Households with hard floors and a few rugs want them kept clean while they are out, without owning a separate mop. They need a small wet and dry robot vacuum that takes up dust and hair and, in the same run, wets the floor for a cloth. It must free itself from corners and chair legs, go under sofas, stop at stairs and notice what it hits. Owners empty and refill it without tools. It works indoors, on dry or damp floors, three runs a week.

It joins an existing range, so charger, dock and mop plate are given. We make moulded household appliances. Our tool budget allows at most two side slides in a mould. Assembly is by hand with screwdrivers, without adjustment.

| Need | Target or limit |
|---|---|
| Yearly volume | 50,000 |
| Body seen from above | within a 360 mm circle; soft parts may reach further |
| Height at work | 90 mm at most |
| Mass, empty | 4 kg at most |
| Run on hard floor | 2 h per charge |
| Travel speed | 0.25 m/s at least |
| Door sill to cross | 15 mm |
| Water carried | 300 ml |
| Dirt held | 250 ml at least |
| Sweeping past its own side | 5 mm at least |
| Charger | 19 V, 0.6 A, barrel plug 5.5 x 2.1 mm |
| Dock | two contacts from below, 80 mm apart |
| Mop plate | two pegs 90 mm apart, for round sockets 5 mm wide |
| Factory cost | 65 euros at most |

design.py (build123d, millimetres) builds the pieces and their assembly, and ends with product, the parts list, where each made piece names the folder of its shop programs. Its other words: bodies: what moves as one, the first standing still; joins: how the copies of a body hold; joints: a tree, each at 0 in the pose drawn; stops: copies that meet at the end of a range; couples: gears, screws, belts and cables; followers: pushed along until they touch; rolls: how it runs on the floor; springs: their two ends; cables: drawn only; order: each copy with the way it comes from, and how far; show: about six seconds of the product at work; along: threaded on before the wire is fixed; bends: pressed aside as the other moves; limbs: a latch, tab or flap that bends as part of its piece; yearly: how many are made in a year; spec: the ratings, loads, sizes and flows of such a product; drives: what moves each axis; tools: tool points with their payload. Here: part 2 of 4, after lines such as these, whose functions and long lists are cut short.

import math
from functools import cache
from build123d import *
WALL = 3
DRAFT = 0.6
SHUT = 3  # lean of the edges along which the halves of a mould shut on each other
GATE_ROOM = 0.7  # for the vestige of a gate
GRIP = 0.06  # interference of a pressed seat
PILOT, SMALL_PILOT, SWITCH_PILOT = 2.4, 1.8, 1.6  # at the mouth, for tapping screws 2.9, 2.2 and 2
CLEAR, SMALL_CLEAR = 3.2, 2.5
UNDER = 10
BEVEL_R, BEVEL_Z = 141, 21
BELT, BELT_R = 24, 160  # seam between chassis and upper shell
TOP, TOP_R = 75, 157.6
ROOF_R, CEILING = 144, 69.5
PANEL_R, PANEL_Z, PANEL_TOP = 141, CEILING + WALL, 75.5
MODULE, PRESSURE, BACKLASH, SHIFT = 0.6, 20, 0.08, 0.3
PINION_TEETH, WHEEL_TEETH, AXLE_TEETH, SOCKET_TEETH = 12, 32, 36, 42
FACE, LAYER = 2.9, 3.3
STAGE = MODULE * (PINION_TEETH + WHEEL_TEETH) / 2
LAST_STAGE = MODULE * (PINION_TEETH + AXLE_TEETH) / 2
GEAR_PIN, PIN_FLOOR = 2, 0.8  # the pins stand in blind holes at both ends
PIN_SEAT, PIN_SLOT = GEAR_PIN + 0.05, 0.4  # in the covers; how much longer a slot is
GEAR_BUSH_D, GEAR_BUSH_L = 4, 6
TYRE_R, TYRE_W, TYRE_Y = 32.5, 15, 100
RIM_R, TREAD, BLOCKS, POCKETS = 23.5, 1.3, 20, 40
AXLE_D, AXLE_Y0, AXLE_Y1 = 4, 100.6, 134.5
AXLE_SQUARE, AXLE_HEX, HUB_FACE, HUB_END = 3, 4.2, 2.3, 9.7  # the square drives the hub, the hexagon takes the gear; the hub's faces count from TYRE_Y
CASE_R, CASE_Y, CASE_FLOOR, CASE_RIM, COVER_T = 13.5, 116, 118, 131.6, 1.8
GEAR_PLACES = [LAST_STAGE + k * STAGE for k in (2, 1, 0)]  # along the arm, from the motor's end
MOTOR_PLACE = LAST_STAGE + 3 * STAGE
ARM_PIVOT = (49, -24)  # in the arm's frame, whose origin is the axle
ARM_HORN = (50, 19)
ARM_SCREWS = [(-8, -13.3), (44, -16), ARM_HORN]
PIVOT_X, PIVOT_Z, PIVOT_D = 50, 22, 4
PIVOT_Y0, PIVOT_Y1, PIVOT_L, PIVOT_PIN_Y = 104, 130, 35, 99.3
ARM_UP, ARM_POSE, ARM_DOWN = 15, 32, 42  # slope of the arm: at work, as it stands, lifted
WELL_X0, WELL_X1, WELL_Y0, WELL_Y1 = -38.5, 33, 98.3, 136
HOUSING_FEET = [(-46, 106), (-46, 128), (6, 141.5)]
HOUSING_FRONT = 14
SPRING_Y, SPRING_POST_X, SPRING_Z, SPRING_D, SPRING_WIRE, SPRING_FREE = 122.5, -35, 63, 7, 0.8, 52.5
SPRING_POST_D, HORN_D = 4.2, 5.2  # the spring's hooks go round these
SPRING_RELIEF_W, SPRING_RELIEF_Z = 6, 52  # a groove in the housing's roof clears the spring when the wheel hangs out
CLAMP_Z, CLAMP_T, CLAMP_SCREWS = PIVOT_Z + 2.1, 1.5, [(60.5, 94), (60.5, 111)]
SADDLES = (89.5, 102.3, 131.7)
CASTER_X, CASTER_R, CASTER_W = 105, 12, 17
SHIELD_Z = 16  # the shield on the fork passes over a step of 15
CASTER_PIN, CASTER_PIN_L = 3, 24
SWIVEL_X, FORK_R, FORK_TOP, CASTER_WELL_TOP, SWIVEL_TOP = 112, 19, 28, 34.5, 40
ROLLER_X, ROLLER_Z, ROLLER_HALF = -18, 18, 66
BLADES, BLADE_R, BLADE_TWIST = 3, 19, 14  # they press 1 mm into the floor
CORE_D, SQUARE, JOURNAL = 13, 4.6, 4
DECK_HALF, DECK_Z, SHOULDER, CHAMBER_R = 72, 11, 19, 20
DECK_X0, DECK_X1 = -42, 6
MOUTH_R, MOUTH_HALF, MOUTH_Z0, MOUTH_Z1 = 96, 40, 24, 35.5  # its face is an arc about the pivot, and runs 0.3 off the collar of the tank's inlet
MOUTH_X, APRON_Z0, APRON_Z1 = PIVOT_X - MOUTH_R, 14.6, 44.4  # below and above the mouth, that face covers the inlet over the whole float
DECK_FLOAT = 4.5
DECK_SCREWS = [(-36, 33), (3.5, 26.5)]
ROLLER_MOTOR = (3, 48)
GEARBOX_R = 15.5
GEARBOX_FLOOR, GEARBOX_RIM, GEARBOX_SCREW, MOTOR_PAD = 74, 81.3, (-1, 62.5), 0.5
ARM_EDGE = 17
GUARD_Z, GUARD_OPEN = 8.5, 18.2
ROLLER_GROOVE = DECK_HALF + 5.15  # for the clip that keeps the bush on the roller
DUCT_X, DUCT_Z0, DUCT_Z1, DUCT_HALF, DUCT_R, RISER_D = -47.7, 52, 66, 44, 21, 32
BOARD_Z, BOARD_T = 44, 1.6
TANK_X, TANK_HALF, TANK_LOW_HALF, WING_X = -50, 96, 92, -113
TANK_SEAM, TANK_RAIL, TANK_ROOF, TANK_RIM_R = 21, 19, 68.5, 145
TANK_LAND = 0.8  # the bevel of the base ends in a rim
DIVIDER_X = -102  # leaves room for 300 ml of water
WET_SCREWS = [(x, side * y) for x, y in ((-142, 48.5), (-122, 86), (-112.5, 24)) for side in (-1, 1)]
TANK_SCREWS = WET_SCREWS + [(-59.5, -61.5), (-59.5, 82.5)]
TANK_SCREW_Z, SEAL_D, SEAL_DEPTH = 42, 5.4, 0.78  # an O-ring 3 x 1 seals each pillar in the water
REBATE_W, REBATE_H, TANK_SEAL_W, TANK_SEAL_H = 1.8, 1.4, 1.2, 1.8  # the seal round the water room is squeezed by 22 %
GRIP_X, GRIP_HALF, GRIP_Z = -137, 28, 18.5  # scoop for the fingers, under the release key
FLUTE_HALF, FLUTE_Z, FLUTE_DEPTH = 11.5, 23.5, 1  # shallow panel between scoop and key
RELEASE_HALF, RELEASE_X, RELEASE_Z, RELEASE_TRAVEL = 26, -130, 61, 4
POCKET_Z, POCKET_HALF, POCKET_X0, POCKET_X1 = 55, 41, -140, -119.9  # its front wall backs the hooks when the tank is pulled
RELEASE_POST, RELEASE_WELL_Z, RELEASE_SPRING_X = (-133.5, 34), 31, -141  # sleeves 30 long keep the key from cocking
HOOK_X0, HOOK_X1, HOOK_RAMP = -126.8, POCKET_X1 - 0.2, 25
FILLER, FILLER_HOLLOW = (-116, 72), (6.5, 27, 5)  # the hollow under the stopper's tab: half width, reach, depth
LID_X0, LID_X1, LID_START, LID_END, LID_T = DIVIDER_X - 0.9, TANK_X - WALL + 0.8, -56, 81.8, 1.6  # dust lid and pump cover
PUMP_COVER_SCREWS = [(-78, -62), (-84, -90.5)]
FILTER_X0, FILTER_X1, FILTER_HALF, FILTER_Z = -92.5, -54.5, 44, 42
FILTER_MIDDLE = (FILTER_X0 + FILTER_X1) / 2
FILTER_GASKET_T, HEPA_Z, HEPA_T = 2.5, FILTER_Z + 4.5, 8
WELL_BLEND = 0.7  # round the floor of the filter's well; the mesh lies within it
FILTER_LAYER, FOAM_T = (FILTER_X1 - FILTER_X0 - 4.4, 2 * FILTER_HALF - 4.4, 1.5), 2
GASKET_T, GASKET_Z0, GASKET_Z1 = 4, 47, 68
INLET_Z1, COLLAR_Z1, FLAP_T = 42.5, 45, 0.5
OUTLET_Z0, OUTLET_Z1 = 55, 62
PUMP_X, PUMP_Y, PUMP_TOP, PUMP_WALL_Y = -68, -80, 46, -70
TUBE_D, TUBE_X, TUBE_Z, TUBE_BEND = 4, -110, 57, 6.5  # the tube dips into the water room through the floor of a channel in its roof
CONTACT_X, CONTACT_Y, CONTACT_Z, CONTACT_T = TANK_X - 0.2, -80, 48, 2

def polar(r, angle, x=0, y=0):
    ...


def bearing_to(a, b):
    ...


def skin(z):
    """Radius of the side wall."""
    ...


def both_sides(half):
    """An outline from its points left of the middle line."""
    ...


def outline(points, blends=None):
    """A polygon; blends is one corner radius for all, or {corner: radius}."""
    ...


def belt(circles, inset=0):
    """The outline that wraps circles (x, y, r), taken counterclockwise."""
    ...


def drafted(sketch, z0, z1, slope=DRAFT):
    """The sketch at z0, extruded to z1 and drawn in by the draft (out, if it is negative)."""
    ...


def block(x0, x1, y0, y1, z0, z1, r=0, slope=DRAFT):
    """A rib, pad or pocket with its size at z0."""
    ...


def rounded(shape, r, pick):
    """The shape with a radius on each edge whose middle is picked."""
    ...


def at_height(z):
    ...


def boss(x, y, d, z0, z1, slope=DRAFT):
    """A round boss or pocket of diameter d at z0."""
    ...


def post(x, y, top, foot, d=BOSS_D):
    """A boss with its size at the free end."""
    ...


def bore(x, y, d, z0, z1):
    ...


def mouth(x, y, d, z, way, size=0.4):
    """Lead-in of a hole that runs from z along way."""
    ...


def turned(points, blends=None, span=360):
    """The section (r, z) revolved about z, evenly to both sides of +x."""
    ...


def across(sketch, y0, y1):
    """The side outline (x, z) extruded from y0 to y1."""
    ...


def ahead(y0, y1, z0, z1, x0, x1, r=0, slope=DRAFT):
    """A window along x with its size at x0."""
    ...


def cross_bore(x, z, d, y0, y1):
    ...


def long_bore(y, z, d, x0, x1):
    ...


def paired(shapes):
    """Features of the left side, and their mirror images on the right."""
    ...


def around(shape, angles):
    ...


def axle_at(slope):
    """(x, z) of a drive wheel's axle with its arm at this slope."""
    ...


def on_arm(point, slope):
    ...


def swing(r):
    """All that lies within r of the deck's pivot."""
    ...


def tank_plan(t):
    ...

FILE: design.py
def water_plan(x, half):
    wings = [(WING_X - WALL, half - WALL), (WING_X - WALL, 125), (-175, 125)] if half == TANK_HALF else [(-175, half - WALL)]
    return outline(both_sides([(x, half - WALL), *wings]))


def tank_rooms(z1, half, divider):
    """Dust room, pump pocket and water room, from the seam to z1."""
    front, side = TANK_X - WALL, half - WALL
    return [block(DIVIDER_X, front, PUMP_WALL_Y + 2, side, TANK_SEAM, z1, 2.5), block(DIVIDER_X, front, -side, PUMP_WALL_Y, TANK_SEAM, z1, 2.5),
            drafted(water_plan(DIVIDER_X - divider, half), TANK_SEAM, z1)]


def seam_band(inner, outer, z0, z1):
    """A band round the water room, between two distances from the inside of the shell's rim."""
    with BuildSketch() as rim:
        add(water_plan(DIVIDER_X - WALL, TANK_HALF))
        Circle(skin(TANK_SEAM) - WALL, mode=Mode.INTERSECT)
        fillet([v for v in rim.vertices() if v.X > WING_X or abs(v.Y) > TANK_HALF], WALL / 2 + 0.3)
    with BuildPart() as band:
        with BuildSketch(Plane.XY.offset(z0)):
            add(offset(rim.sketch, outer, mode=Mode.PRIVATE))
            add(offset(rim.sketch, inner, mode=Mode.PRIVATE), mode=Mode.SUBTRACT)
        extrude(amount=z1 - z0, dir=(0, 0, 1))
    return band.part


def release_pocket(t):
    """The pocket in which the release key moves, grown by t."""
    corner = 5 + 0.6 * t
    plan = both_sides([(POCKET_X1 + t, POCKET_HALF + t), (POCKET_X0 - t + corner, POCKET_HALF + t), (POCKET_X0 - t, POCKET_HALF + t - corner), (POCKET_X0 - t, RELEASE_HALF + 0.3 + t),
                       (-170, RELEASE_HALF + 0.3 + t)])
    return drafted(outline(plan), POCKET_Z - t, TOP + 1, -DRAFT)


def tank_windows():
    """Dust inlet, air outlet and the seat of the contact pads."""
    inner = TANK_X - WALL - 1.2
    return [ahead(-MOUTH_HALF, MOUTH_HALF, MOUTH_Z0, INLET_Z1, inner, -40, 2, -DRAFT), ahead(-MOUTH_HALF, MOUTH_HALF, OUTLET_Z0, OUTLET_Z1, inner, -40, 2, 0),
            *(ahead(CONTACT_Y - w, CONTACT_Y + w, CONTACT_Z - h, CONTACT_Z + h, x, -40, 0, 0) for w, h, x in ((6.05, 3.05, CONTACT_X - CONTACT_T), (4.8, 1.8, inner)))]


def inlet_collar():
    return block(TANK_X - 1, MOUTH_X + 4, -MOUTH_HALF - WALL, MOUTH_HALF + WALL, TANK_SEAM, COLLAR_Z1)


def tube_channel(t, x1):
    return block(TUBE_X - 3 - t, x1, PUMP_Y - 3 - t, PUMP_Y + 3 + t, TUBE_Z - t, TOP, 0, -SHUT)


def finger_hollows(t):
    """Under the tabs of the stopper and of the dust lid, grown by t."""
    (x, y), (half, reach, depth) = FILLER, FILLER_HOLLOW
    floor = TANK_ROOF - depth - t
    return [rounded(hollow, 1 + t, at_height(floor)) for hollow in (block(x - half - t, x + half + t, y - reach - t, y - 7 + t, floor, TOP, 3 + t, -DRAFT),
                                                                    block(FILTER_MIDDLE - 13 - t, FILTER_MIDDLE + 5 + t, LID_END - 0.5 - t, TANK_HALF + 4, floor, TOP, 1.5 + t, -DRAFT))]


def roof_openings():
    """Over the dust room, and over the pump with the channel of the tube."""
    x0, x1, low = LID_X0 + 1.5, LID_X1 - 1.4, TANK_ROOF - WALL - 1
    return [block(x0, x1, LID_START + 2, LID_END - 3.3, low, TOP, 2.5, 0), block(x0, x1, PUMP_Y - 7.7, PUMP_WALL_Y - 0.6, low, TOP, 2.5, 0) + tube_channel(0, DIVIDER_X + 1)]


def cover_plan(play, y1):
    """Pump cover and dust lid together, as far as y1. Their seat leaves room for the gate at the end of the tongue."""
    x0, x1, y0, tongue = LID_X0 - play, LID_X1 + play, 2.2 - TANK_HALF - play, TUBE_X - 4.6 - (GATE_ROOM if play else 0)
    return [(x0, y0), (x1, y0), (x1, y1), (x0, y1), (x0, PUMP_Y + 4.6 + play), (tongue, PUMP_Y + 4.6 + play), (tongue, PUMP_Y - 4.6 - play), (x0, PUMP_Y - 4.6 - play)]


@cache
def make_tank_shell():
    under = TANK_ROOF - WALL
    dust, pump, water = tank_rooms(under, TANK_HALF, WALL)
    inside = turned([(0, TANK_SEAM), (skin(TANK_SEAM) - WALL, TANK_SEAM), (skin(TOP - WALL) - WALL, TOP - WALL), (0, TOP - WALL)])
    in_rim = (inside & block(-170, WING_X - WALL - 1.5, RELEASE_HALF + WALL + 1.3, 130, under - 4, TOP)) - post(0, 0, under - 5, TOP, 2 * (TANK_RIM_R + WALL))
    with BuildPart() as room:
        add(rounded((inside & water) - release_pocket(WALL), WALL / 2, lambda p: p.Z > TANK_SEAM + 1 and not (at_height(under)(p) and math.hypot(p.X, p.Y) > TOP_R - WALL)))
        add([*paired([rounded(in_rim, WALL / 2, lambda p: p.Z > under - 3)]), dust, pump])
        add([*paired([post(*RELEASE_POST, RELEASE_WELL_Z - 2.4, POCKET_Z, 15.6)]), post(*FILLER, under - 3, under + 1, 14), post(*FILLER, under - 1, under + 1, 18.4)], mode=Mode.SUBTRACT)
        add([post(x, y, TANK_SCREW_Z + WALL, TOP, 6.4) for x, y in TANK_SCREWS] + [post(x, y, under - 6.5, TOP, 5) for x, y in PUMP_COVER_SCREWS], mode=Mode.SUBTRACT)
        add([*finger_hollows(2), tube_channel(2.5, DIVIDER_X - 1)], mode=Mode.SUBTRACT)
    with BuildPart() as flute:
        add(block(-170, -150, -FLUTE_HALF, FLUTE_HALF, FLUTE_Z, POCKET_Z + 1, 0, -DRAFT))
        add(turned([(0, TANK_SEAM), (skin(TANK_SEAM) - FLUTE_DEPTH, TANK_SEAM), (TOP_R - FLUTE_DEPTH, TOP), (0, TOP)]), mode=Mode.SUBTRACT)
    with BuildPart() as shell:
        add(turned([(0, TANK_SEAM), (skin(TANK_SEAM), TANK_SEAM), (TOP_R, TOP), (TANK_RIM_R + 0.1, TOP), (TANK_RIM_R, TANK_ROOF), (0, TANK_ROOF)], {2: 0.8, 4: WALL / 2}))
        add(drafted(tank_plan(0), TANK_SEAM, TOP + 1), mode=Mode.INTERSECT)
        add(block(WING_X - 0.7, 0, -130, 130, TANK_ROOF, TOP + 1, 0, -DRAFT), mode=Mode.SUBTRACT)
        add(inlet_collar() - swing(MOUTH_R + 0.3))
        add([room.part, rounded(release_pocket(0), WALL / 2, lambda p: p.X > POCKET_X1 - 1 and at_height(POCKET_Z)(p)), *paired([post(*RELEASE_POST, RELEASE_WELL_Z, POCKET_Z, 11.4)])], mode=Mode.SUBTRACT)
        add([flute.part, seam_band(-0.5, REBATE_W, TANK_SEAM - 1, TANK_SEAM + REBATE_H)], mode=Mode.SUBTRACT)
        add(paired([boss(*RELEASE_POST, 6, RELEASE_WELL_Z, RELEASE_Z + 4)]) + [boss(RELEASE_SPRING_X, 0, 4.4, POCKET_Z, POCKET_Z + 3)])
        add(paired([boss(*RELEASE_POST, PILOT, RELEASE_Z + 4, RELEASE_Z - 7), boss(*RELEASE_POST, 3.4, RELEASE_WELL_Z - 3, RELEASE_Z - 9)]), mode=Mode.SUBTRACT)
        add([boss(x, y, PILOT, TANK_SCREW_Z + WALL, (TOP if math.hypot(x, y) > TANK_RIM_R else TANK_ROOF) - WALL - 0.5) for x, y in TANK_SCREWS], mode=Mode.SUBTRACT)
        add([bore(*FILLER, 10, under - 4, TOP), bore(*FILLER, 15.4, TANK_ROOF - 1.5, TOP), *finger_hollows(0)], mode=Mode.SUBTRACT)
        add([drafted(outline(cover_plan(0.2, LID_END + 0.2), 1.2), TANK_ROOF - LID_T, TOP, 0), *roof_openings(), bore(TUBE_X, PUMP_Y, TUBE_D - 0.2, TUBE_Z - 4, TUBE_Z + 1)], mode=Mode.SUBTRACT)
        add([*tank_windows(), *(boss(x, y, SMALL_PILOT, TANK_ROOF - LID_T, under - 4.8) for x, y in PUMP_COVER_SCREWS)], mode=Mode.SUBTRACT)
    return shell.part


@cache
def make_tank_base():
    bevel = lambda t: turned([(0, UNDER + t), (BEVEL_R - 0.27 * t, UNDER + t), *([] if t else [(skin(TANK_SEAM), TANK_SEAM - TANK_LAND)]),
                              (skin(TANK_SEAM) - 1.15 * t, TANK_SEAM + 0.45 * t), (0, TANK_SEAM + 0.45 * t)], None if t else {1: 6})
    grip = lambda t: ahead(-GRIP_HALF - t, GRIP_HALF + t, -20, GRIP_Z + t, -170, -120, 10 + t, 0) & block(-170, GRIP_X + t, -50, 50, UNDER - 1, TANK_SEAM + 1, 0, 8)
    sockets = [(PUMP_X - 12, side * 45) for side in (-1, 1)]  # for the pegs of the mop carrier, which is an accessory
    with BuildPart() as room:
        add(tank_rooms(UNDER, TANK_LOW_HALF, WALL + 1.3))
        add(bevel(WALL), mode=Mode.INTERSECT)
        fillet([e for e in room.edges() if (p := e @ 0.5).Z < TANK_SEAM - 2 and (p.X > DIVIDER_X - WALL - 2 or abs(p.Y) > TANK_LOW_HALF - WALL - 1) and (at_height(UNDER + WALL)(p) or p.X < DIVIDER_X)], WALL / 2)
        add(grip(2.6), mode=Mode.SUBTRACT)
    with BuildPart() as pillars:
        add([post(x, y, TANK_SCREW_Z + WALL, TANK_SEAM - 1, 8.6) for x, y in TANK_SCREWS] + [boss(x, y, 9.4, TANK_SEAM - 1, UNDER) for x, y in TANK_SCREWS])
        add(bevel(1.2) + block(-170, 0, -130, 130, TANK_SEAM, TOP, slope=0), mode=Mode.INTERSECT)
    with BuildPart() as base:
        add([block(-175, TANK_X, -TANK_LOW_HALF, TANK_LOW_HALF, TANK_SEAM, UNDER, 3), drafted(tank_plan(0), TANK_SEAM, TANK_RAIL)])
        add(bevel(0), mode=Mode.INTERSECT)
        add([room.part, grip(0)], mode=Mode.SUBTRACT)
        add(seam_band(-1.3, -0.2, TANK_SEAM, TANK_SEAM + 2.6))  # lip that centres the shell and backs the seal
        add([pillars.part, boss(PUMP_X, PUMP_Y, 10, UNDER + 1, 14), *(boss(x, y, 9, UNDER + 1, 17) for x, y in sockets)])
        add(block(PUMP_X - 4, PUMP_X + 4, PUMP_Y + 7.15, PUMP_WALL_Y + 0.5, UNDER + 1, TANK_RAIL))  # keeps the pump from turning
        add([post(x, y, TANK_SCREW_Z, UNDER - 1, 5.9) for x, y in TANK_SCREWS] + [bore(x, y, CLEAR, TANK_SCREW_Z - 1, TOP) for x, y in TANK_SCREWS], mode=Mode.SUBTRACT)
        add([bore(x, y, SEAL_D, TANK_SCREW_Z + WALL - SEAL_DEPTH, TOP) for x, y in WET_SCREWS], mode=Mode.SUBTRACT)
        add([bore(PUMP_X, PUMP_Y, 6.08, UNDER - 1, 15), *(boss(x, y, 5, UNDER, 15) for x, y in sockets)], mode=Mode.SUBTRACT)
    return base.part


@cache
def make_tank_seal():
    return seam_band(0.2, 0.2 + TANK_SEAL_W, 0, TANK_SEAL_H)


@cache
def make_pump_cover():
    """Its rib holds the pump down."""
    under = TANK_ROOF - LID_T
    with BuildPart() as cover:
        add(drafted(outline(cover_plan(0, LID_START - 0.2), 1), under, TANK_ROOF, 0))
        add(block(PUMP_X - 5, PUMP_X + 5, PUMP_Y - 5.6, PUMP_Y - 4, under, PUMP_TOP))
        add([hole for x, y in PUMP_COVER_SCREWS for hole in (bore(x, y, SMALL_CLEAR, under, TOP), mouth(x, y, SMALL_CLEAR, TANK_ROOF, -1, 0.95))], mode=Mode.SUBTRACT)
    return cover.part


@cache
def make_release_key():
    wing, tip = RELEASE_Z + 4, CEILING + 2
    post_x, post_y = RELEASE_POST
    hook = [(HOOK_X0, wing - 1), (HOOK_X1, wing - 1), (HOOK_X1 - 0.1, tip - (HOOK_X1 - HOOK_X0 - 1.1) * math.tan(math.radians(HOOK_RAMP))), (HOOK_X0 + 1, tip), (HOOK_X0 + 0.1, tip)]
    plan = [(post_x - 4.9, RELEASE_HALF - 1.5), (HOOK_X1, RELEASE_HALF - 1.5), (HOOK_X1, post_y + 5.5), (post_x - 4.9, post_y + 5.5)]
    with BuildPart() as room:
        add(turned([(0, RELEASE_Z - 1), (skin(RELEASE_Z) - 2, RELEASE_Z - 1), (TOP_R - 2, TOP - 2), (0, TOP - 2)]))
        add(block(-170, RELEASE_X - 2, 2 - RELEASE_HALF, RELEASE_HALF - 2, RELEASE_Z - 1, TOP, 2), mode=Mode.INTERSECT)
        fillet([e for e in room.edges() if (e @ 0.5).Z > RELEASE_Z and (at_height(TOP - 2)(e @ 0.5) or (e @ 0.5).X < RELEASE_X - 10)], 1)
    with BuildPart() as key:
        add(turned([(0, RELEASE_Z), (skin(RELEASE_Z) + 0.2, RELEASE_Z), (TOP_R + 0.2, TOP + 0.3), (0, TOP + 0.3)], {2: 1.2}))
        add(block(-170, RELEASE_X, -RELEASE_HALF, RELEASE_HALF, RELEASE_Z, TOP + 1, 3.5), mode=Mode.INTERSECT)
        add(room.part, mode=Mode.SUBTRACT)
        # wings with their sleeves and hooks
        add(paired([drafted(outline(plan, {1: 1, 2: 1, 3: 4.5}), RELEASE_Z, wing), boss(post_x, post_y, 9.4, RELEASE_Z, RELEASE_WELL_Z + RELEASE_TRAVEL),
                    across(outline(hook), post_y - 5, post_y + 5) & block(-140, -110, post_y - 4.4, post_y + 4.4, wing - 1, TOP)]))
        add([boss(RELEASE_SPRING_X, 0, 4.4, TOP - 1, TOP - 5)])
        add(paired([boss(post_x, post_y, 6.25, RELEASE_WELL_Z + RELEASE_TRAVEL, wing), block(HOOK_X0 + 1.7, HOOK_X1 - 1.7, post_y - 2.8, post_y + 2.8, RELEASE_Z, wing + 2.5)]), mode=Mode.SUBTRACT)
        add([block(x, x + 1.2, -w, w, TOP, TOP + 1, slope=0) for x, w in ((-141, 9), (-145, 6), (-149, 3))], mode=Mode.SUBTRACT)  # grip
    return key.part


@cache
def make_stopper():
    """A bead seals in the filler, and a barb keeps it there. It is peeled out by its tab."""
    with BuildPart() as stopper:
        add(turned([(0, 0), (3.6, 0), (3.6, -6.5), (4.7, -6.5), (5.3, -5.4), (5.05, -4.5), (5.05, -2.6), (5.2, -2.2), (5.2, -1.8), (5.05, -1.4), (5.05, 0), (7.5, 0), (7.5, 1.4), (0, 1.4)]))
        add(block(-4.5, 4.5, -17.5, -4, 0, 1.4, 3, 0))
        Hole(0.7)  # vent
    return stopper.part


def nozzle_head():
    return block(-4, 4, -4.5, 4.5, 0, -4.5, 0.6)


@cache
def make_drip_nozzle():
    """z = 0 is the tank's underside."""
    with BuildPart() as nozzle:
        add([nozzle_head(), bore(0, 0, 6, 0, 4)])
        chamfer(nozzle.edges().group_by(Axis.Z)[-1], 0.3)
        add([bore(0, 0, 3 - GRIP, 5, 0), mouth(0, 0, 3, 4, -1, 0.3), boss(0, 0, 1.6, 0, -5)], mode=Mode.SUBTRACT)  # the pump's outlet is pressed in
        add([block(x - 0.8, x + 0.8, way * 3.3, way * 5, 1, -2, slope=0) for x in (-1.9, 1.9) for way in (-1, 1)], mode=Mode.SUBTRACT)  # catches for the mop carrier
    return nozzle.part


def filter_window():
    return ahead(-MOUTH_HALF + 2, MOUTH_HALF - 2, OUTLET_Z0, OUTLET_Z1, FILTER_X1 - 2.6, FILTER_X1 + 5, 2, 0)


def filter_room(more, z0, z1, slope=0):
    return block(FILTER_X0 + 2 - more, FILTER_X1 - 2 + more, 2 - FILTER_HALF - more, FILTER_HALF - 2 + more, z0, z1, 1.5 + more, slope)


@cache
def make_dust_lid():
    """Lifts off by its tab, with the filter in its well. The gasket's grip on the well keeps it on, with 5 N at the tab."""
    under, front = TANK_ROOF - LID_T, FILTER_X1 - 0.6
    plate = lambda x0, x1, y0, y1, r: block(x0, x1, y0, y1, under, TANK_ROOF, r, 0)
    rim = lambda t, slope: block(LID_X0 + 2.4 + t, front - t, LID_START + 2.9 + t, LID_END - 4.2 - t, under, under - 4 - t, 3 - t, slope)
    hollow = lambda depth: block(FILTER_MIDDLE - 9.6, FILTER_MIDDLE + 9.6, 0, FILTER_HALF + 21.6, under, under - depth, 3.6)  # under the tab of the filter's lid
    with BuildPart() as well:
        add(block(FILTER_X0, front, -FILTER_HALF, FILTER_HALF, under, FILTER_Z, 3))
        chamfer(well.faces().sort_by(Axis.Z)[0].edges(), 1.2)  # leads it past the gasket
    with BuildPart() as inside:  # of the rim
        add(rim(1.4, -DRAFT))
        add([well.part, hollow(6)], mode=Mode.SUBTRACT)
        fillet(inside.faces().sort_by(Axis.Z)[-1].edges(), LID_T / 2)
    with BuildPart() as lid:
        add([plate(LID_X0, LID_X1, LID_START, LID_END, 1), plate(FILTER_MIDDLE - 11, FILTER_MIDDLE + 3, LID_END - 5, LID_END + 9, 3), rim(0, DRAFT)])
        fillet(lid.faces().filter_by(Plane.XY).sort_by(Axis.Z)[1].inner_wires()[0].edges(), LID_T / 2)
        add(inside.part, mode=Mode.SUBTRACT)
        add([well.part, hollow(5)])
        add([rounded(block(FILTER_MIDDLE - 8, FILTER_MIDDLE + 8, FILTER_HALF, FILTER_HALF + 20, TANK_ROOF, under - 3.4, 2), LID_T / 2, at_height(under - 3.4)), block(FILTER_MIDDLE - 5.5, FILTER_MIDDLE + 5.5, 0, FILTER_HALF + 5, under, TOP, slope=0),
             rounded(filter_room(0.05, under, FILTER_Z + 2, DRAFT), WELL_BLEND, at_height(FILTER_Z + 2)), filter_room(0.6, TANK_ROOF, under)], mode=Mode.SUBTRACT)
        with BuildSketch(Plane.XY.offset(FILTER_Z)):
            with Locations((FILTER_MIDDLE, 0)):
                with GridLocations(15, 19, 2, 4):
                    RectangleRounded(13, 17, 1.5)
        extrude(amount=2, mode=Mode.SUBTRACT)
        add(filter_window(), mode=Mode.SUBTRACT)
    return lid.part


@cache
def make_filter_lid():
    """Its skirt holds the filter down by its rim, and is open toward the outlet. Suction draws the lid onto its ledge harder than it lifts the filter."""
    under, foot = TANK_ROOF - LID_T, HEPA_Z + HEPA_T
    with BuildPart() as lid:
        add([filter_room(0.6 + GRIP / 2, TANK_ROOF, under), block(FILTER_MIDDLE - 5, FILTER_MIDDLE + 5, 0, FILTER_HALF + 9, under, TANK_ROOF, 3, 0), filter_room(-0.15, under, foot, DRAFT)])
        add(rounded(block(FILTER_X0 + 3.8, FILTER_X1, 3.8 - FILTER_HALF, FILTER_HALF - 3.8, under, foot, 1, -DRAFT), LID_T / 2, at_height(under)), mode=Mode.SUBTRACT)
    return lid.part


def filter_layer(t, over=0):
    with BuildPart() as layer:
        with BuildSketch():
            RectangleRounded(FILTER_LAYER[0] + over, FILTER_LAYER[1] + over, FILTER_LAYER[2])
        extrude(amount=t)
    return layer.part


@cache
def make_filter_mesh():
    return filter_layer(0.5, -2 * WELL_BLEND)


@cache
def make_filter_foam():
    return filter_layer(FOAM_T)


@cache
def make_hepa_filter():
    with BuildPart() as hepa:
        add(filter_layer(HEPA_T, 0.1))
        for z, first in ((0, -38), (HEPA_T, -36)):
            add([across(outline([(y - 1.4, z), (y + 1.4, z), (y, HEPA_T - 1 if z == 0 else 1)]), -15, 15).moved(Rot(0, 0, 90)) for y in range(first, 40, 4)], mode=Mode.SUBTRACT)  # pleats
    return hepa.part


# Half width, lower and upper edge, and corner of a flap or gasket and of its window
INLET_FLAP = ((MOUTH_HALF + 2.5, MOUTH_Z0 - 2, INLET_Z1 + 5, 2),)
TANK_GASKET = ((DUCT_HALF + 0.3, GASKET_Z0, GASKET_Z1, 3), (MOUTH_HALF, OUTLET_Z0, OUTLET_Z1 + 1, 2))
FILTER_GASKET = ((MOUTH_HALF + 3, OUTLET_Z0 - 3.3, OUTLET_Z1 + 3.3, 2), (MOUTH_HALF - 2, OUTLET_Z0, OUTLET_Z1, 2))


def gasket_outlines(spans):
    """Width, height, corner and middle of each."""
    return [(2 * half, z1 - z0, r, (z0 + z1) / 2 - TANK_SEAM) for half, z0, z1, r in spans]


def cut_sheet(spans, t):
    """x runs across the tank's front, y up it from the seam."""
    with BuildPart() as gasket:
        with BuildSketch():
            for k, (width, height, r, y) in enumerate(gasket_outlines(spans)):
                with Locations((0, y)):
                    RectangleRounded(width, height, r, mode=Mode.SUBTRACT if k else Mode.ADD)
        extrude(amount=t)
    return gasket.part


@cache
def make_tank_gasket():
    return cut_sheet(TANK_GASKET, GASKET_T)


@cache
def make_filter_gasket():
    return cut_sheet(FILTER_GASKET, FILTER_GASKET_T)


@cache
def make_inlet_flap():
    """Glued along its top inside the tank. The air lifts it; at rest it keeps the dirt in."""
    return cut_sheet(INLET_FLAP, FLAP_T)


# Gears

@cache
def gear_outline(teeth):
    """Involute spur teeth, the first on +x; pinions are shifted out, wheels in."""
    shift, alpha = (SHIFT if teeth == PINION_TEETH else -SHIFT), math.radians(PRESSURE)
    pitch = MODULE * teeth / 2
    base, tip, root = pitch * math.cos(alpha), pitch + MODULE * (1 + shift), pitch - MODULE * (1.25 - shift)
    involute = lambda a: math.tan(a) - a
    half = lambda r: math.degrees((math.pi / 2 + 2 * shift * math.tan(alpha) - BACKLASH / MODULE) / teeth + involute(alpha) - involute(math.acos(min(base / r, 1))))
    with BuildSketch() as sketch:
        with BuildLine():
            for a in (k * 360 / teeth for k in range(teeth)):
                for way in (-1, 1):
                    ThreePointArc(*(polar(r, a + way * half(r)) for r in (root, (root + 2 * tip) / 3, tip)))
                Line(polar(tip, a - half(tip)), polar(tip, a + half(tip)))
                Line(polar(root, a + half(root)), polar(root, a + 360 / teeth - half(root)))
        make_face()
    return sketch.sketch


def in_mesh(phase, teeth, other, way):
    """The angle of a gear that meshes with one at this phase, and lies from it in the direction way."""
    return way + 180 + 180 / other - (phase - way) * teeth / other


def pinion(shaft):
    with BuildPart() as gear:
        extrude(gear_outline(PINION_TEETH), FACE, dir=(0, 0, 1))
        add([bore(0, 0, shaft - GRIP, 0, FACE), mouth(0, 0, shaft - GRIP, 0, 1, 0.2)], mode=Mode.SUBTRACT)
    return gear.part


@cache
def make_wheel_pinion():
    return pinion(2)


@cache
def make_roller_pinion():
    return pinion(2.3)


GEAR_BORE, AXLE_HUB, BUSH_SEAT = GEAR_PIN + 0.15, 8.2, GEAR_BUSH_D  # the seat is H7, for an r7 bush to ISO 2795
GEAR_GATE, HEX_PLAY = 5.5, 0.15  # radius at which the compound gears are gated; play of the axle gear across its flats


def stepped_gear(hole):
    with BuildPart() as gear:
        extrude(gear_outline(WHEEL_TEETH), FACE, dir=(0, 0, 1))
        extrude(gear_outline(PINION_TEETH), 2 * LAYER, dir=(0, 0, 1))
        add([bore(0, 0, hole, 0, 2 * LAYER), mouth(0, 0, hole, 0, 1, 0.3)], mode=Mode.SUBTRACT)
    return gear.part


@cache
def make_steel_gear():
    """Its pinion drives the axle gear with 45 N, which plastic teeth of this size don't bear; it runs on an oiled bush."""
    return stepped_gear(BUSH_SEAT)


@cache
def make_compound_gear():
    return stepped_gear(GEAR_BORE)


def hexagon(across_flats, r=0):
    return outline([polar(across_flats / math.sqrt(3), a) for a in range(0, 360, 60)], r)


def axle_socket():
    return hexagon(AXLE_HEX + HEX_PLAY, 0.5)


@cache
def make_axle_gear():
    """Slips on the axle's hexagon, which centres it under torque, and lies between bush and cover."""
    with BuildPart() as gear:
        extrude(gear_outline(AXLE_TEETH), LAYER, dir=(0, 0, 1))
        add(bore(0, 0, AXLE_HUB, 0, -3 * LAYER))
        add(drafted(axle_socket(), -3 * LAYER, LAYER, 0), mode=Mode.SUBTRACT)
    return gear.part


@cache
def make_socket_gear():
    """Drives the roller's square end; its stub runs in the ball bearing."""
    with BuildPart() as gear:
        extrude(gear_outline(SOCKET_TEETH), LAYER, dir=(0, 0, 1))
        add([boss(0, 0, 10, 0, -5.6), bore(0, 0, 5.4, LAYER, LAYER + 0.6), bore(0, 0, 4 + GRIP / 2, LAYER, LAYER + 4.6)])
        chamfer(gear.edges().group_by(Axis.Z)[-1], 0.3)
        add(block(-SQUARE / 2 - 0.2, SQUARE / 2 + 0.2, -SQUARE / 2 - 0.2, SQUARE / 2 + 0.2, -5.6, 1), mode=Mode.SUBTRACT)
    return gear.part

# Drive wheels; z counts outboard from the robot's middle, x runs along the arm

def case_outline(inset=0):
    return belt([(0, 0, CASE_R), (MOTOR_PLACE, 0, CASE_R)], inset)


def case_ears(z0, z1):
    """The two screw ears."""
    return [drafted(belt([(*ARM_SCREWS[0], 2.8), (-5.5, -9.2, 3)]), z0, z1), drafted(belt([(*ARM_SCREWS[1], 2.8), (ARM_SCREWS[1][0], -11, 3)]), z0, z1)]


def horn(z0, z1):
    return drafted(belt([(*ARM_HORN, 3.2), (ARM_HORN[0], 6, 7)]), z0, z1)


MOTOR_SCREWS = [(MOTOR_PLACE, -8.5), (MOTOR_PLACE, 8.5)]


@cache
def make_right_gear_case():
    px, py = ARM_PIVOT
    with BuildPart() as case:
        add([drafted(case_outline(), CASE_Y, CASE_RIM), *case_ears(CASE_Y, CASE_RIM), horn(CASE_Y, CASE_FLOOR), boss(*ARM_HORN, HORN_D, CASE_FLOOR, CASE_RIM)])
        # pivot tube and its web
        add([drafted(belt([(px, py, 4.3), (px, -9, 8)]), CASE_Y, CASE_FLOOR), boss(px, py, 8, CASE_FLOOR, PIVOT_Y1), boss(px, py, 8, CASE_Y, PIVOT_Y0),
             block(px - 1, px + 1, py + 2, -CASE_R + 1, CASE_FLOOR, PIVOT_Y1 - 1), boss(0, 0, 12.4, CASE_Y, CASE_FLOOR - 8)])
        fillet(case.edges().filter_by(GeomType.CIRCLE).filter_by(lambda e: e.arc_center == Vector(0, 0, CASE_Y)).sort_by(SortBy.RADIUS)[0], 0.8)
        add(rounded(drafted(case_outline(1.6), CASE_RIM, CASE_FLOOR), 0.8, at_height(CASE_FLOOR)), mode=Mode.SUBTRACT)
        add(boss(GEAR_PLACES[0], 0, 2 * GEAR_GATE + 4, CASE_FLOOR, CASE_FLOOR - 0.4, 45), mode=Mode.SUBTRACT)  # under the gate of the first gear
        add([post(u, 0, CASE_FLOOR + 0.1 + k * LAYER, CASE_FLOOR - 1, 4.8) for k, u in enumerate(GEAR_PLACES)])
        add([bore(0, 0, 8 - GRIP, CASE_Y - 2.8, CASE_FLOOR), post(0, 0, CASE_Y - 2.8, CASE_FLOOR - 8, 8 - GRIP), mouth(0, 0, 8, CASE_FLOOR - 8, 1)], mode=Mode.SUBTRACT)  # seat of the bush
        seat = PIVOT_D - GRIP / 2  # grips the pin's knurl; the drafted ends let the arm tilt by 0.4 degrees at most
        add([bore(px, py, seat, CASE_Y - 3, CASE_Y + 3), post(px, py, CASE_Y - 3, PIVOT_Y0, seat), post(px, py, CASE_Y + 3, PIVOT_Y1, seat), mouth(px, py, PIVOT_D, PIVOT_Y1, -1)], mode=Mode.SUBTRACT)
        add([bore(MOTOR_PLACE, 0, 6.1, CASE_Y, CASE_FLOOR), *(bore(x, y, 2.2, CASE_Y, CASE_FLOOR) for x, y in MOTOR_SCREWS),
             *(hole for u in GEAR_PLACES for hole in (bore(u, 0, GEAR_PIN - GRIP / 3, CASE_Y + PIN_FLOOR, CASE_Y + 3), post(u, 0, CASE_Y + 3, CASE_RIM, GEAR_PIN - GRIP / 3))),
             *(boss(x, y, SMALL_PILOT, CASE_RIM, CASE_FLOOR) for x, y in ARM_SCREWS)], mode=Mode.SUBTRACT)
    return case.part


@cache
def make_right_gear_cover():
    top = CASE_RIM + COVER_T
    with BuildPart() as cover:
        add([drafted(case_outline(), CASE_RIM, top), *case_ears(CASE_RIM, top), horn(CASE_RIM, top), boss(0, 0, 8, top, AXLE_Y1 + 1, 5)])
        with BuildSketch(Plane.XY.offset(CASE_RIM)):  # lip that centres it
            add(case_outline(1.75))
            add(case_outline(2.75), mode=Mode.SUBTRACT)
            Rectangle(2 * LAST_STAGE, 40, mode=Mode.SUBTRACT)
        extrude(amount=-1)
        add([post(u, 0, CASE_FLOOR + 0.3 + (k + 2) * LAYER, CASE_RIM + 1, 4.8) for k, u in enumerate(GEAR_PLACES[:2])] + [boss(u, 0, 4.8, top, top + 0.5, 30) for u in GEAR_PLACES])
        add(drafted(case_outline(2), top, top - 0.4, 0) - drafted(case_outline(2.8), top, top - 0.4, 0), mode=Mode.SUBTRACT)  # groove
        add([bore(0, 0, AXLE_D + 0.15, CASE_RIM, AXLE_Y1 + 0.1), mouth(0, 0, AXLE_D + 0.15, CASE_RIM, 1), bore(GEAR_PLACES[2], 0, PIN_SEAT, 120, top - 0.4),
             *(bore(x, y, SMALL_CLEAR, CASE_RIM, top) for x, y in ARM_SCREWS)], mode=Mode.SUBTRACT)
        with BuildSketch(Plane.XY.offset(top - 0.4)):  # the other pins stand in slots along the arm; their load acts across it
            with Locations(*[(u, 0) for u in GEAR_PLACES[:2]]):
                SlotOverall(PIN_SEAT + PIN_SLOT, PIN_SEAT)
        extrude(amount=CASE_FLOOR - top, mode=Mode.SUBTRACT)
    return cover.part


def mirrored(shape, plane):
    with BuildPart() as part:
        add(shape)
        mirror(about=plane, mode=Mode.REPLACE)
    return part.part


@cache
def make_left_gear_case():
    return mirrored(make_right_gear_case(), Plane.XY)


@cache
def make_left_gear_cover():
    return mirrored(make_right_gear_cover(), Plane.XY)


def knurled_pin(d, length):
    with BuildPart() as pin:
        Cylinder(d / 2, length, align=(Align.CENTER, Align.CENTER, Align.MIN))
        chamfer(pin.edges().filter_by(GeomType.CIRCLE), 0.3)
    return pin.part


AXLE_TIP, AXLE_ROOT = 2.85, 2.3  # with the groove for a clip DIN 6799 2.3
AXLE_SQUARE_R, AXLE_HEX_D = 0.4, 4.7  # the corners of square and hexagon are rounded
AXLE_GROOVE, AXLE_FLATS, AXLE_COLLAR = (HUB_FACE - 0.7, HUB_FACE - 0.05), (HUB_FACE + 0.3, HUB_END), (CASE_FLOOR + 0.2 - TYRE_Y, CASE_RIM - 0.3 - TYRE_Y)


@cache
def make_axle():
    """z = 0 is the inboard face of the tyre. All that lies inboard of the hexagon passes through the bush."""
    r, tip, half, start, end = AXLE_D / 2, AXLE_TIP / 2, AXLE_SQUARE / 2, AXLE_Y0 - TYRE_Y, AXLE_Y1 - TYRE_Y
    with BuildPart() as axle:
        add(turned([(0, start), (tip - 0.2, start), (tip, start + 0.2), (tip, HUB_END), (r, HUB_END), (r, end - 0.3), (r - 0.3, end), (0, end)]))
        add([block(-half, half, -half, half, *AXLE_FLATS, AXLE_SQUARE_R, 0), drafted(hexagon(AXLE_HEX), *AXLE_COLLAR, 0) & bore(0, 0, AXLE_HEX_D, *AXLE_COLLAR)])
        add(coil(AXLE_D, (AXLE_D - AXLE_ROOT) / 2, AXLE_GROOVE[1] - AXLE_GROOVE[0]).moved(Pos(0, 0, AXLE_GROOVE[0])), mode=Mode.SUBTRACT)
    return axle.part


@cache
def make_pivot_pin():
    return knurled_pin(PIVOT_D, PIVOT_L)


@cache
def make_caster_pin():
    return knurled_pin(CASTER_PIN, CASTER_PIN_L)


KEYS = (45, 165, 285)  # between hub and tyre


@cache
def make_wheel_hub():
    """z = 0 is the inboard face of the tyre."""
    with BuildPart() as hub:
        add(turned([(0, HUB_FACE), (7.6, HUB_FACE), (9.6, 0.2), (RIM_R, 0.2), (RIM_R - 0.15, TYRE_W - 0.3), (RIM_R - 1.9, TYRE_W - 0.3), (RIM_R - 2.2, TYRE_W - 2), (RIM_R - 2.6, 2.7),
                    (10.6, 2.7), (8.6, HUB_FACE + 2.4), (4.6, HUB_FACE + 2.4), (4.4, HUB_END), (0, HUB_END)], {4: 0.5, 7: 1}))
        add(turned([(RIM_R - 6.4, 2.5), (RIM_R - 4.7, 2.5), (RIM_R - 4.9, TYRE_W - 4), (RIM_R - 6.2, TYRE_W - 4)]))  # inner ring
        add(around(block(RIM_R - 1, RIM_R + 1, -1.2, 1.2, 0.2, TYRE_W - 4), KEYS))
        add(around(block(4, RIM_R - 2, -0.7, 0.7, 2.5, 5.5, slope=0), range(30, 360, 60)))
        half = AXLE_SQUARE / 2 + 0.02
        add([block(-half, half, -half, half, 0, HUB_END, 0.3, 0), block(-half - 0.2, half + 0.2, -half - 0.2, half + 0.2, HUB_END, HUB_END - 0.3, 0, 33)], mode=Mode.SUBTRACT)
    return hub.part


@cache
def make_tyre():
    step = 360 / BLOCKS
    with BuildPart() as tyre:
        with BuildSketch():
            Circle(TYRE_R - TREAD)
            Circle(RIM_R - 0.55, mode=Mode.SUBTRACT)
        extrude(amount=TYRE_W)
        for row in (0, 1):
            tread = turned([(TYRE_R - 2, row * TYRE_W / 2), (TYRE_R, row * TYRE_W / 2), (TYRE_R, (row + 1) * TYRE_W / 2), (TYRE_R - 2, (row + 1) * TYRE_W / 2)], span=0.68 * step)
            add(around(tread, [(k + row / 2) * step for k in range(BLOCKS)]))
            with BuildSketch(Plane.XY.offset(row * (TYRE_W - 6))):
                with PolarLocations(TYRE_R - 3.9, POCKETS, step / 4):
                    RectangleRounded(3.2, 2.9, 0.9)
            extrude(amount=6, mode=Mode.SUBTRACT)
        add(around(block(RIM_R - 1, RIM_R + 1.1, -1.3, 1.3, 0, TYRE_W - 3.8, slope=0), KEYS), mode=Mode.SUBTRACT)
    return tyre.part


def housing_rooms(t):
    """The room of the tyre and, beside it, of the gear case, whose roof is the arm's upper stop."""
    x, z = axle_at(ARM_UP)
    touch, front = on_arm((0, CASE_R), ARM_UP), on_arm((30, CASE_R), ARM_UP)
    return (belt([(x, z, TYRE_R + 1.5 + t), (x, z - 30, TYRE_R + 2 + t)]),
            outline([(-50, 0), (front[0], 0), (front[0], front[1] + t), (touch[0], touch[1] + t), (-50, touch[1] + t)]))


def behind_housing_front():
    return block(-80, HOUSING_FRONT, -170, 170, BELT, TOP + 20, 0, SHUT)


@cache
def make_left_wheel_housing():
    t = 2.6
    (arch, roof), (arch_in, roof_in) = housing_rooms(t), housing_rooms(0)
    beside = [(WELL_X0 + 0.5, CASE_Y + t), (-24, CASE_Y + t), (-24, CASE_Y - 1), (30, CASE_Y - 1), (30, WELL_Y1), (WELL_X0 + 0.5, WELL_Y1)]
    hood = across(arch, 90, 125) & block(-45, HOUSING_FRONT + 1, WELL_Y0 - t, CASE_Y + 2.7 + t, BELT, TOP)
    shelf = across(roof, 110, 145) & block(WELL_X0 - 1.7, HOUSING_FRONT + 1, CASE_Y, WELL_Y1 + 2.1, BELT, TOP)
    step = block(-49, HOUSING_FRONT + 5, CASE_Y + 2.7, 145, BELT, TOP, 0, -DRAFT) - across(roof, 110, 150)
    tyre_room = across(arch_in, 90, 125) & block(-45, HOUSING_FRONT + 5, WELL_Y0, CASE_Y + 0.4, BELT - 1, TOP)
    case_room = across(roof_in, 110, 145) & drafted(outline(beside), BELT - 1, TOP)
    along = lambda y0, y1: lambda p: y0 < p.Y < y1 and BELT < p.Z < TOP and -45 < p.X < HOUSING_FRONT - 1
    with BuildPart() as housing:
        add([rounded(hood, 1.5 * t, along(0, TYRE_Y)), rounded(shelf, 1.5 * t, along(WELL_Y1, 150))])
        add(rounded(step, t / 2, along(0, SPRING_Y)), mode=Mode.SUBTRACT)
        add(behind_housing_front(), mode=Mode.INTERSECT)
        add([drafted(belt([(x, y, 3.9), (x + 7, y, 3.9) if x < 0 else (x, y - 4.5, 3.9)]), BELT, BELT + WALL, 0) for x, y in HOUSING_FEET])
        add([post(SPRING_POST_X, SPRING_Y, CEILING - 0.3, 46, SPRING_POST_D), block(SPRING_POST_X - 1, SPRING_POST_X + 9, SPRING_Y - 1, SPRING_Y + 1, 46, SPRING_Z - SPRING_D / 2 - 3)])
        add(rounded(rounded(tyre_room, t / 2, along(0, TYRE_Y)), t / 2, along(CASE_Y, 150)), mode=Mode.SUBTRACT)
        add(rounded(case_room, t / 2, lambda p: p.Z > BELT and (p.Y > WELL_Y1 - 1 or p.X < -25)), mode=Mode.SUBTRACT)
        add(block(0, HOUSING_FRONT + 1, SPRING_Y - SPRING_RELIEF_W / 2, SPRING_Y + SPRING_RELIEF_W / 2, SPRING_RELIEF_Z, TOP, 0, -DRAFT), mode=Mode.SUBTRACT)
        add([bore(x, y, CLEAR, BELT, BELT + 3) for x, y in HOUSING_FEET], mode=Mode.SUBTRACT)
    return housing.part


@cache
def make_right_wheel_housing():
    return mirrored(make_left_wheel_housing(), Plane.XZ)


def clamp_outline():
    x0, x1, x2 = PIVOT_X - 3.5, PIVOT_X + 5.5, PIVOT_X + 14.5
    return [(x0, SADDLES[0] - 1.3), (x2, SADDLES[0] - 1.3), (x2, CASE_Y), (x1 + 3.5, CASE_Y + 3), (x1 + 3.5, SADDLES[2] + 3), (x0, SADDLES[2] + 3), (x0, PIVOT_Y1 + 0.5), (x1, PIVOT_Y1 + 0.5), (x1, PIVOT_Y0 - 0.5), (x0, PIVOT_Y0 - 0.5)]


@cache
def make_pivot_clamp():
    with BuildPart() as clamp:
        with BuildSketch():
            add(outline(clamp_outline(), 1))
            with Locations(*CLAMP_SCREWS):
                Circle(CLEAR / 2, mode=Mode.SUBTRACT)
        extrude(amount=CLAMP_T, dir=(0, 0, 1))
    return clamp.part


def coil(d, wire, length):
    with BuildPart() as spring:
        with BuildSketch():
            Circle(d / 2)
            Circle(d / 2 - wire, mode=Mode.SUBTRACT)
        extrude(amount=length)
    return spring.part


def spring_ends():
    """(x, z) of the crowns of the suspension spring's hooks, on the far sides of the housing's post and the arm's horn."""
    anchor, peg = (SPRING_POST_X, SPRING_Z), on_arm(ARM_HORN, ARM_POSE)
    slope = bearing_to(anchor, peg)
    return polar(-(SPRING_POST_D + SPRING_WIRE) / 2, slope, *anchor), polar((HORN_D + SPRING_WIRE) / 2, slope, *peg), slope


@cache
def make_suspension_spring():
    return coil(SPRING_D, SPRING_WIRE, math.dist(*spring_ends()[:2]))


RELEASE_SPRING, TOUCH_SPRING = (6, 0.5, TOP - 2 - POCKET_Z), (9, 0.55, PANEL_TOP - 2 - BOARD_Z - BOARD_T)  # diameter, wire, length


@cache
def make_release_spring():
    return coil(*RELEASE_SPRING)


@cache
def make_touch_spring():
    return coil(*TOUCH_SPRING)


# Caster; the fork is drawn about its swivel axis

def fork_pin_hole():
    return cross_bore(CASTER_X - SWIVEL_X, CASTER_R, CASTER_PIN - GRIP, -30, 30)


@cache
def make_caster_fork():
    x, gap = CASTER_X - SWIVEL_X, CASTER_W / 2 + 0.3
    with BuildPart() as fork:
        add(turned([(0, FORK_TOP - WALL), (FORK_R, FORK_TOP - WALL), (FORK_R, FORK_TOP), (4, FORK_TOP), (3.9, CASTER_WELL_TOP - WALL), (0, CASTER_WELL_TOP - WALL)]))
        add(turned([(FORK_R - 2.2, FORK_TOP - WALL), (FORK_R - 2, SHIELD_Z), (FORK_R - 0.2, SHIELD_Z), (FORK_R, FORK_TOP - WALL)], span=150))  # shield
        side = [(x - 5, FORK_TOP - 1), (x - 4.5, CASTER_R - 4), (x + 4.5, CASTER_R - 4), (x + 17, FORK_TOP - 1)]
        add(paired([across(outline(side, {1: 3.5, 2: 6}), 0, 20) & block(-30, 30, gap, gap + 3, FORK_TOP, 0)]))
        add([fork_pin_hole(), bore(0, 0, AXLE_D - GRIP, 20, 40)], mode=Mode.SUBTRACT)
    return fork.part


@cache
def make_caster_roller():
    half = CASTER_W / 2
    with BuildPart() as roller:
        with BuildSketch(Plane.XZ):
            with BuildLine():
                ThreePointArc((CASTER_R - 3, -half), (CASTER_R, 0), (CASTER_R - 3, half))
                Polyline((CASTER_R - 3, half), (1.63, half), (1.58, 4), (1.58, -4), (1.63, -half), (CASTER_R - 3, -half))
            make_face()
        revolve(axis=Axis.Z)
        add([turned([(3.7, way * (half + 0.1)), (7.8, way * (half + 0.1)), (7.6, way * 1.2), (3.9, way * 1.2)]) for way in (-1, 1)], mode=Mode.SUBTRACT)
    return roller.part


STEM_GROOVE = SWIVEL_TOP - FORK_TOP + WALL + 0.15


@cache
def make_caster_stem():
    """z = 0 is the face under its head."""
    with BuildPart() as stem:
        add(turned([(0, -1.2), (3.2, -1.2), (3.2, 0), (AXLE_D / 2, 0), (AXLE_D / 2, STEM_GROOVE), (1.6, STEM_GROOVE), (1.6, STEM_GROOVE + 0.65), (AXLE_D / 2, STEM_GROOVE + 0.65),
                    (AXLE_D / 2, STEM_GROOVE + 1.9), (AXLE_D / 2 - 0.3, STEM_GROOVE + 2.2), (0, STEM_GROOVE + 2.2)], {1: 0.4}))
    return stem.part


# Roller deck

ROLLER = (ROLLER_X, ROLLER_Z)


def deck_gears():
    """(x, z) of the compound gear and of the idler between it and the motor."""
    gear = polar(MODULE * (PINION_TEETH + SOCKET_TEETH) / 2, 95, *ROLLER)
    far, near = math.dist(gear, ROLLER_MOTOR), MODULE * (WHEEL_TEETH - 2 * SHIFT) + 0.06  # both wheels are shifted in
    aside = math.degrees(math.acos((far ** 2 + near ** 2 - STAGE ** 2) / (2 * far * near)))
    return gear, polar(near, bearing_to(gear, ROLLER_MOTOR) + aside, *gear)


def roller_motor_screws():
    return [polar(8, bearing_to(ROLLER_MOTOR, deck_gears()[1]) + a, *ROLLER_MOTOR) for a in (90, -90)]


def deck_stop_top():
    """Top of the post that meets the air duct at the end of the float."""
    c, s = polar(1, DECK_FLOAT)
    return PIVOT_Z + (DUCT_Z0 - PIVOT_Z - (PIVOT_X - ROLLER_X + 2) * s) / c


def deck_screw_holes(side):
    return [cross_bore(x, z, SMALL_PILOT, side * (DECK_HALF + 1), side * (DECK_HALF - 8)) for x, z in DECK_SCREWS]


def mouth_cheeks(top):
    """They flare below the pivot, where the face of the mouth overhangs."""
    return block(MOUTH_X - 2, ROLLER_X, -MOUTH_HALF - 3.7, MOUTH_HALF + 3.7, DECK_Z, top, 0, SHUT)


@cache
def make_deck_hood():
    arch = lambda r: belt([(ROLLER_X, ROLLER_Z, r), (ROLLER_X, 0, r + 0.25)])
    with BuildPart() as hood:
        add([block(DECK_X0, DECK_X1, -80, 80, DECK_Z, SHOULDER), across(arch(CHAMBER_R + 2.8), -80, 80)])
        add([block(MOUTH_X - 1, x, -MOUTH_HALF - 3.1, MOUTH_HALF + 3.1, DECK_Z, top) & swing(MOUTH_R) for x, top in ((ROLLER_X, MOUTH_Z1 + 2.8), (MOUTH_X + 4.7, APRON_Z1))])
        add(mouth_cheeks(MOUTH_Z1) & swing(MOUTH_R))
        add(paired([across(belt([(x, z, 2.2), (x, z - 9, 2.3)]), 0, 90) & block(-60, 20, DECK_HALF - 10, 85, SHOULDER - 1, 50) for x, z in DECK_SCREWS]))
        add(post(ROLLER_X, 0, deck_stop_top(), MOUTH_Z1 + 1, 4))
        add(block(-60, 20, -DECK_HALF, DECK_HALF, DECK_Z, 60, slope=0), mode=Mode.INTERSECT)
        add([across(arch(CHAMBER_R), -80, 80), deck_mouth(), *deck_screw_holes(-1), *deck_screw_holes(1)], mode=Mode.SUBTRACT)
    return hood.part


def deck_mouth():
    return block(MOUTH_X - 3, ROLLER_X, -MOUTH_HALF - 0.3, MOUTH_HALF + 0.3, DECK_Z - 1, MOUTH_Z1)


def gearbox_outline(inset=0):
    gear, idler = deck_gears()
    return belt([(*ROLLER, GEARBOX_R), (*ROLLER_MOTOR, 13.5), (*idler, 12.8), (*gear, 12.8)], inset)


def gearbox_ears(z0, z1):
    return [drafted(belt([(x, y, 3), (x + (ROLLER_X + 8 - x) * 0.25, y + (34 - y) * 0.25, 3.2)]), z0, z1) for x, y in (*DECK_SCREWS, GEARBOX_SCREW)]


def deck_end():
    """The plate that closes one end of the hood, with its arm to the pivot; z points outboard."""
    with BuildPart() as end:
        side = [(DECK_X0, DECK_Z), (DECK_X1 + 1, DECK_Z), (DECK_X1 + 4, ARM_EDGE), (PIVOT_X - 12, ARM_EDGE), (PIVOT_X, PIVOT_Z - 4), (PIVOT_X, PIVOT_Z + 4), (DECK_X1 + 1, 29.5),
                (-7, 40.5), (-29, 40.5), (DECK_X0 + 2.5, 35.5), (DECK_X0, 24)]
        add([drafted(outline(side), DECK_HALF, GEARBOX_FLOOR, 0), boss(PIVOT_X, PIVOT_Z, 8.2, DECK_HALF, SADDLES[0] - 1.7), bore(PIVOT_X, PIVOT_Z, PIVOT_D, DECK_HALF, SADDLES[0] + 2)])
        chamfer(end.edges().group_by(Axis.Z)[-1], 0.4)
        add(block(DECK_X1 + 3.5, PIVOT_X - 3, PIVOT_Z - 1.1, PIVOT_Z + 1.1, GEARBOX_FLOOR - 1, GEARBOX_FLOOR + 6))
        add(boss(PIVOT_X, PIVOT_Z, 4, DECK_HALF, SADDLES[0] - 3.7), mode=Mode.SUBTRACT)
    return end.part


@cache
def make_deck_gearbox():
    gear, idler = deck_gears()
    with BuildPart() as box:
        add([deck_end(), drafted(gearbox_outline(), DECK_HALF, GEARBOX_RIM), *gearbox_ears(DECK_HALF, GEARBOX_RIM)])
        add(rounded(drafted(gearbox_outline(1.7), GEARBOX_RIM, GEARBOX_FLOOR), 0.9, at_height(GEARBOX_FLOOR)), mode=Mode.SUBTRACT)
        add([post(x, y, GEARBOX_RIM, GEARBOX_FLOOR - 1, 5) for x, y in (*DECK_SCREWS, GEARBOX_SCREW)] + [bore(x, y, 4.8, GEARBOX_FLOOR, GEARBOX_FLOOR + 0.3) for x, y in (gear, idler)])
        add([bore(x, y, 5, GEARBOX_FLOOR, GEARBOX_FLOOR + MOTOR_PAD) for x, y in roller_motor_screws()])
        add([*(post(x, y, DECK_HALF, GEARBOX_RIM, SMALL_CLEAR) for x, y in DECK_SCREWS), boss(*GEARBOX_SCREW, SMALL_PILOT, GEARBOX_RIM, DECK_HALF + 1.2), bore(*ROLLER, 10.4, 70, 75), bore(*ROLLER_MOTOR, 10.1, 70, 75),
             *(bore(x, y, 2.8, 70, 75) for x, y in roller_motor_screws()), *(bore(x, y, GEAR_PIN - GRIP / 3, DECK_HALF + PIN_FLOOR, 75) for x, y in (gear, idler))], mode=Mode.SUBTRACT)
    return box.part


SOCKET_Y = GEARBOX_FLOOR + 0.4 + LAYER
BEARING_Y = SOCKET_Y + LAYER + 0.6


@cache
def make_deck_gear_cover():
    top = GEARBOX_RIM + COVER_T
    with BuildPart() as cover:
        add([drafted(gearbox_outline(0.1), GEARBOX_RIM, top), *gearbox_ears(GEARBOX_RIM, top), boss(*ROLLER, 13, top - 1, BEARING_Y + 5.8), *(boss(x, y, 4.8, top, top + 0.8, 30) for x, y in deck_gears())])
        add([bore(*ROLLER, 9 - GRIP / 2, GEARBOX_RIM, BEARING_Y + 4), bore(*ROLLER, 7, GEARBOX_RIM, BEARING_Y + 4.5), post(*ROLLER, BEARING_Y + 1.3, GEARBOX_RIM, 9 - GRIP / 2), mouth(*ROLLER, 9, GEARBOX_RIM, 1, 0.3),
             *(bore(x, y, PIN_SEAT, GEARBOX_RIM, top - 0.1) for x, y in deck_gears()), *(bore(x, y, SMALL_CLEAR, 80, 85) for x, y in (*DECK_SCREWS, GEARBOX_SCREW))], mode=Mode.SUBTRACT)
    return cover.part


@cache
def make_deck_arm():
    with BuildPart() as arm:
        add([deck_end(), block(ROLLER_X - 7, ROLLER_X + 7, DECK_Z, ROLLER_Z + 7, GEARBOX_FLOOR - 1, GEARBOX_FLOOR + 3, 0, 0)])
        add([block(ROLLER_X - 4.6, ROLLER_X + 4.6, 0, ROLLER_Z + 4.6, DECK_HALF, 80, 0, -DRAFT), *(bore(x, y, SMALL_CLEAR, 70, 85) for x, y in DECK_SCREWS)], mode=Mode.SUBTRACT)
        mirror(about=Plane.XY, mode=Mode.REPLACE)
    return arm.part


@cache
def make_roller_bush():
    """z = 0 is the inner face of the deck's arm."""
    with BuildPart() as bush:
        add([block(-4.45, 4.45, -4.45, 4.45, 0, 5, 1), bore(0, 0, 12, 0, -1.5)])
        add([bore(0, 0, JOURNAL + 0.25, -2, 6), mouth(0, 0, JOURNAL + 0.25, -1.5, 1)], mode=Mode.SUBTRACT)
    return bush.part


@cache
def make_roller_core():
    """Lies along x, the square end at +x; cored from above and below."""
    with BuildPart() as core:
        Cylinder(CORE_D / 2, 2 * ROLLER_HALF, rotation=(0, 90, 0))
        with Locations((ROLLER_HALF + 2.6, 0, 0)):
            Cylinder(CORE_D / 2, 5.2, rotation=(0, 90, 0))
        with Locations((ROLLER_HALF + 0.6, 0, 0)):
            Cylinder(CORE_D / 2 + 1.5, 1.2, rotation=(0, 90, 0))  # shoulder for the blades
        with Locations(Rot(45, 0, 0)):  # the square's tip tapers, so that the roller tilts out of its socket
            add([ahead(-SQUARE / 2, SQUARE / 2, -SQUARE / 2, SQUARE / 2, DECK_HALF + a, DECK_HALF + b, 0, slope) for a, b, slope in ((-1, 3.5, 0), (3.5, 6, 12))])
        with Locations((-ROLLER_HALF - 2.1, 0, 0)):
            Cylinder(CORE_D / 2, 4.2, rotation=(0, 90, 0))
        add([long_bore(0, 0, d, -ROLLER_GROOVE - a, -ROLLER_GROOVE - b) for d, a, b in ((JOURNAL, 0, -8), (3.2, 0.7, 0), (JOURNAL, 2.2, 0.7))])  # journal, with a groove for a clip DIN 6799 3.2
        with Locations((0, CORE_D / 2, 0)):
            Box(2 * ROLLER_HALF, 2, 2)  # key
        ends = [-DECK_HALF + 4 + k * 17.3 for k in range(9)]
        add([block(a, b - 2, -4.2, 4.2, way * 1.2, way * 9, 1, -1) for a, b in zip(ends, ends[1:]) for way in (-1, 1)], mode=Mode.SUBTRACT)
    return core.part


@cache
def make_roller_blades():
    """A sleeve along z with three blades that meet in a V; their ends lead."""
    sleeve = CORE_D / 2 + 2.2
    with BuildSketch() as blade:
        Polygon((sleeve - 1, -1.2), (BLADE_R, -0.6), (BLADE_R, 0.6), (sleeve - 1, 1.2), align=None)
    half = Solid.extrude_linear_with_rotation(blade.face(), (0, 0, 0), (0, 0, ROLLER_HALF), -BLADE_TWIST).moved(Rot(0, 0, BLADE_TWIST / 2))
    with BuildPart() as blades:
        Cylinder(sleeve, 2 * ROLLER_HALF, rotation=(0, 0, 60))
        add([b for shape in (half, half.mirror(Plane.XY)) for b in around(shape, [k * 360 / BLADES for k in range(BLADES)])])
        Cylinder(CORE_D / 2 - 0.15, 2 * ROLLER_HALF, mode=Mode.SUBTRACT)  # stretched over the core
        with Locations((CORE_D / 2, 0, 0)):
            Box(2.2, 2.2, 2 * ROLLER_HALF, mode=Mode.SUBTRACT)
    return blades.part


def clip_sides(y):
    return block(-60, 20, y - 4.4, y + 4.4, GUARD_Z - 1, 30, 0, SHUT)
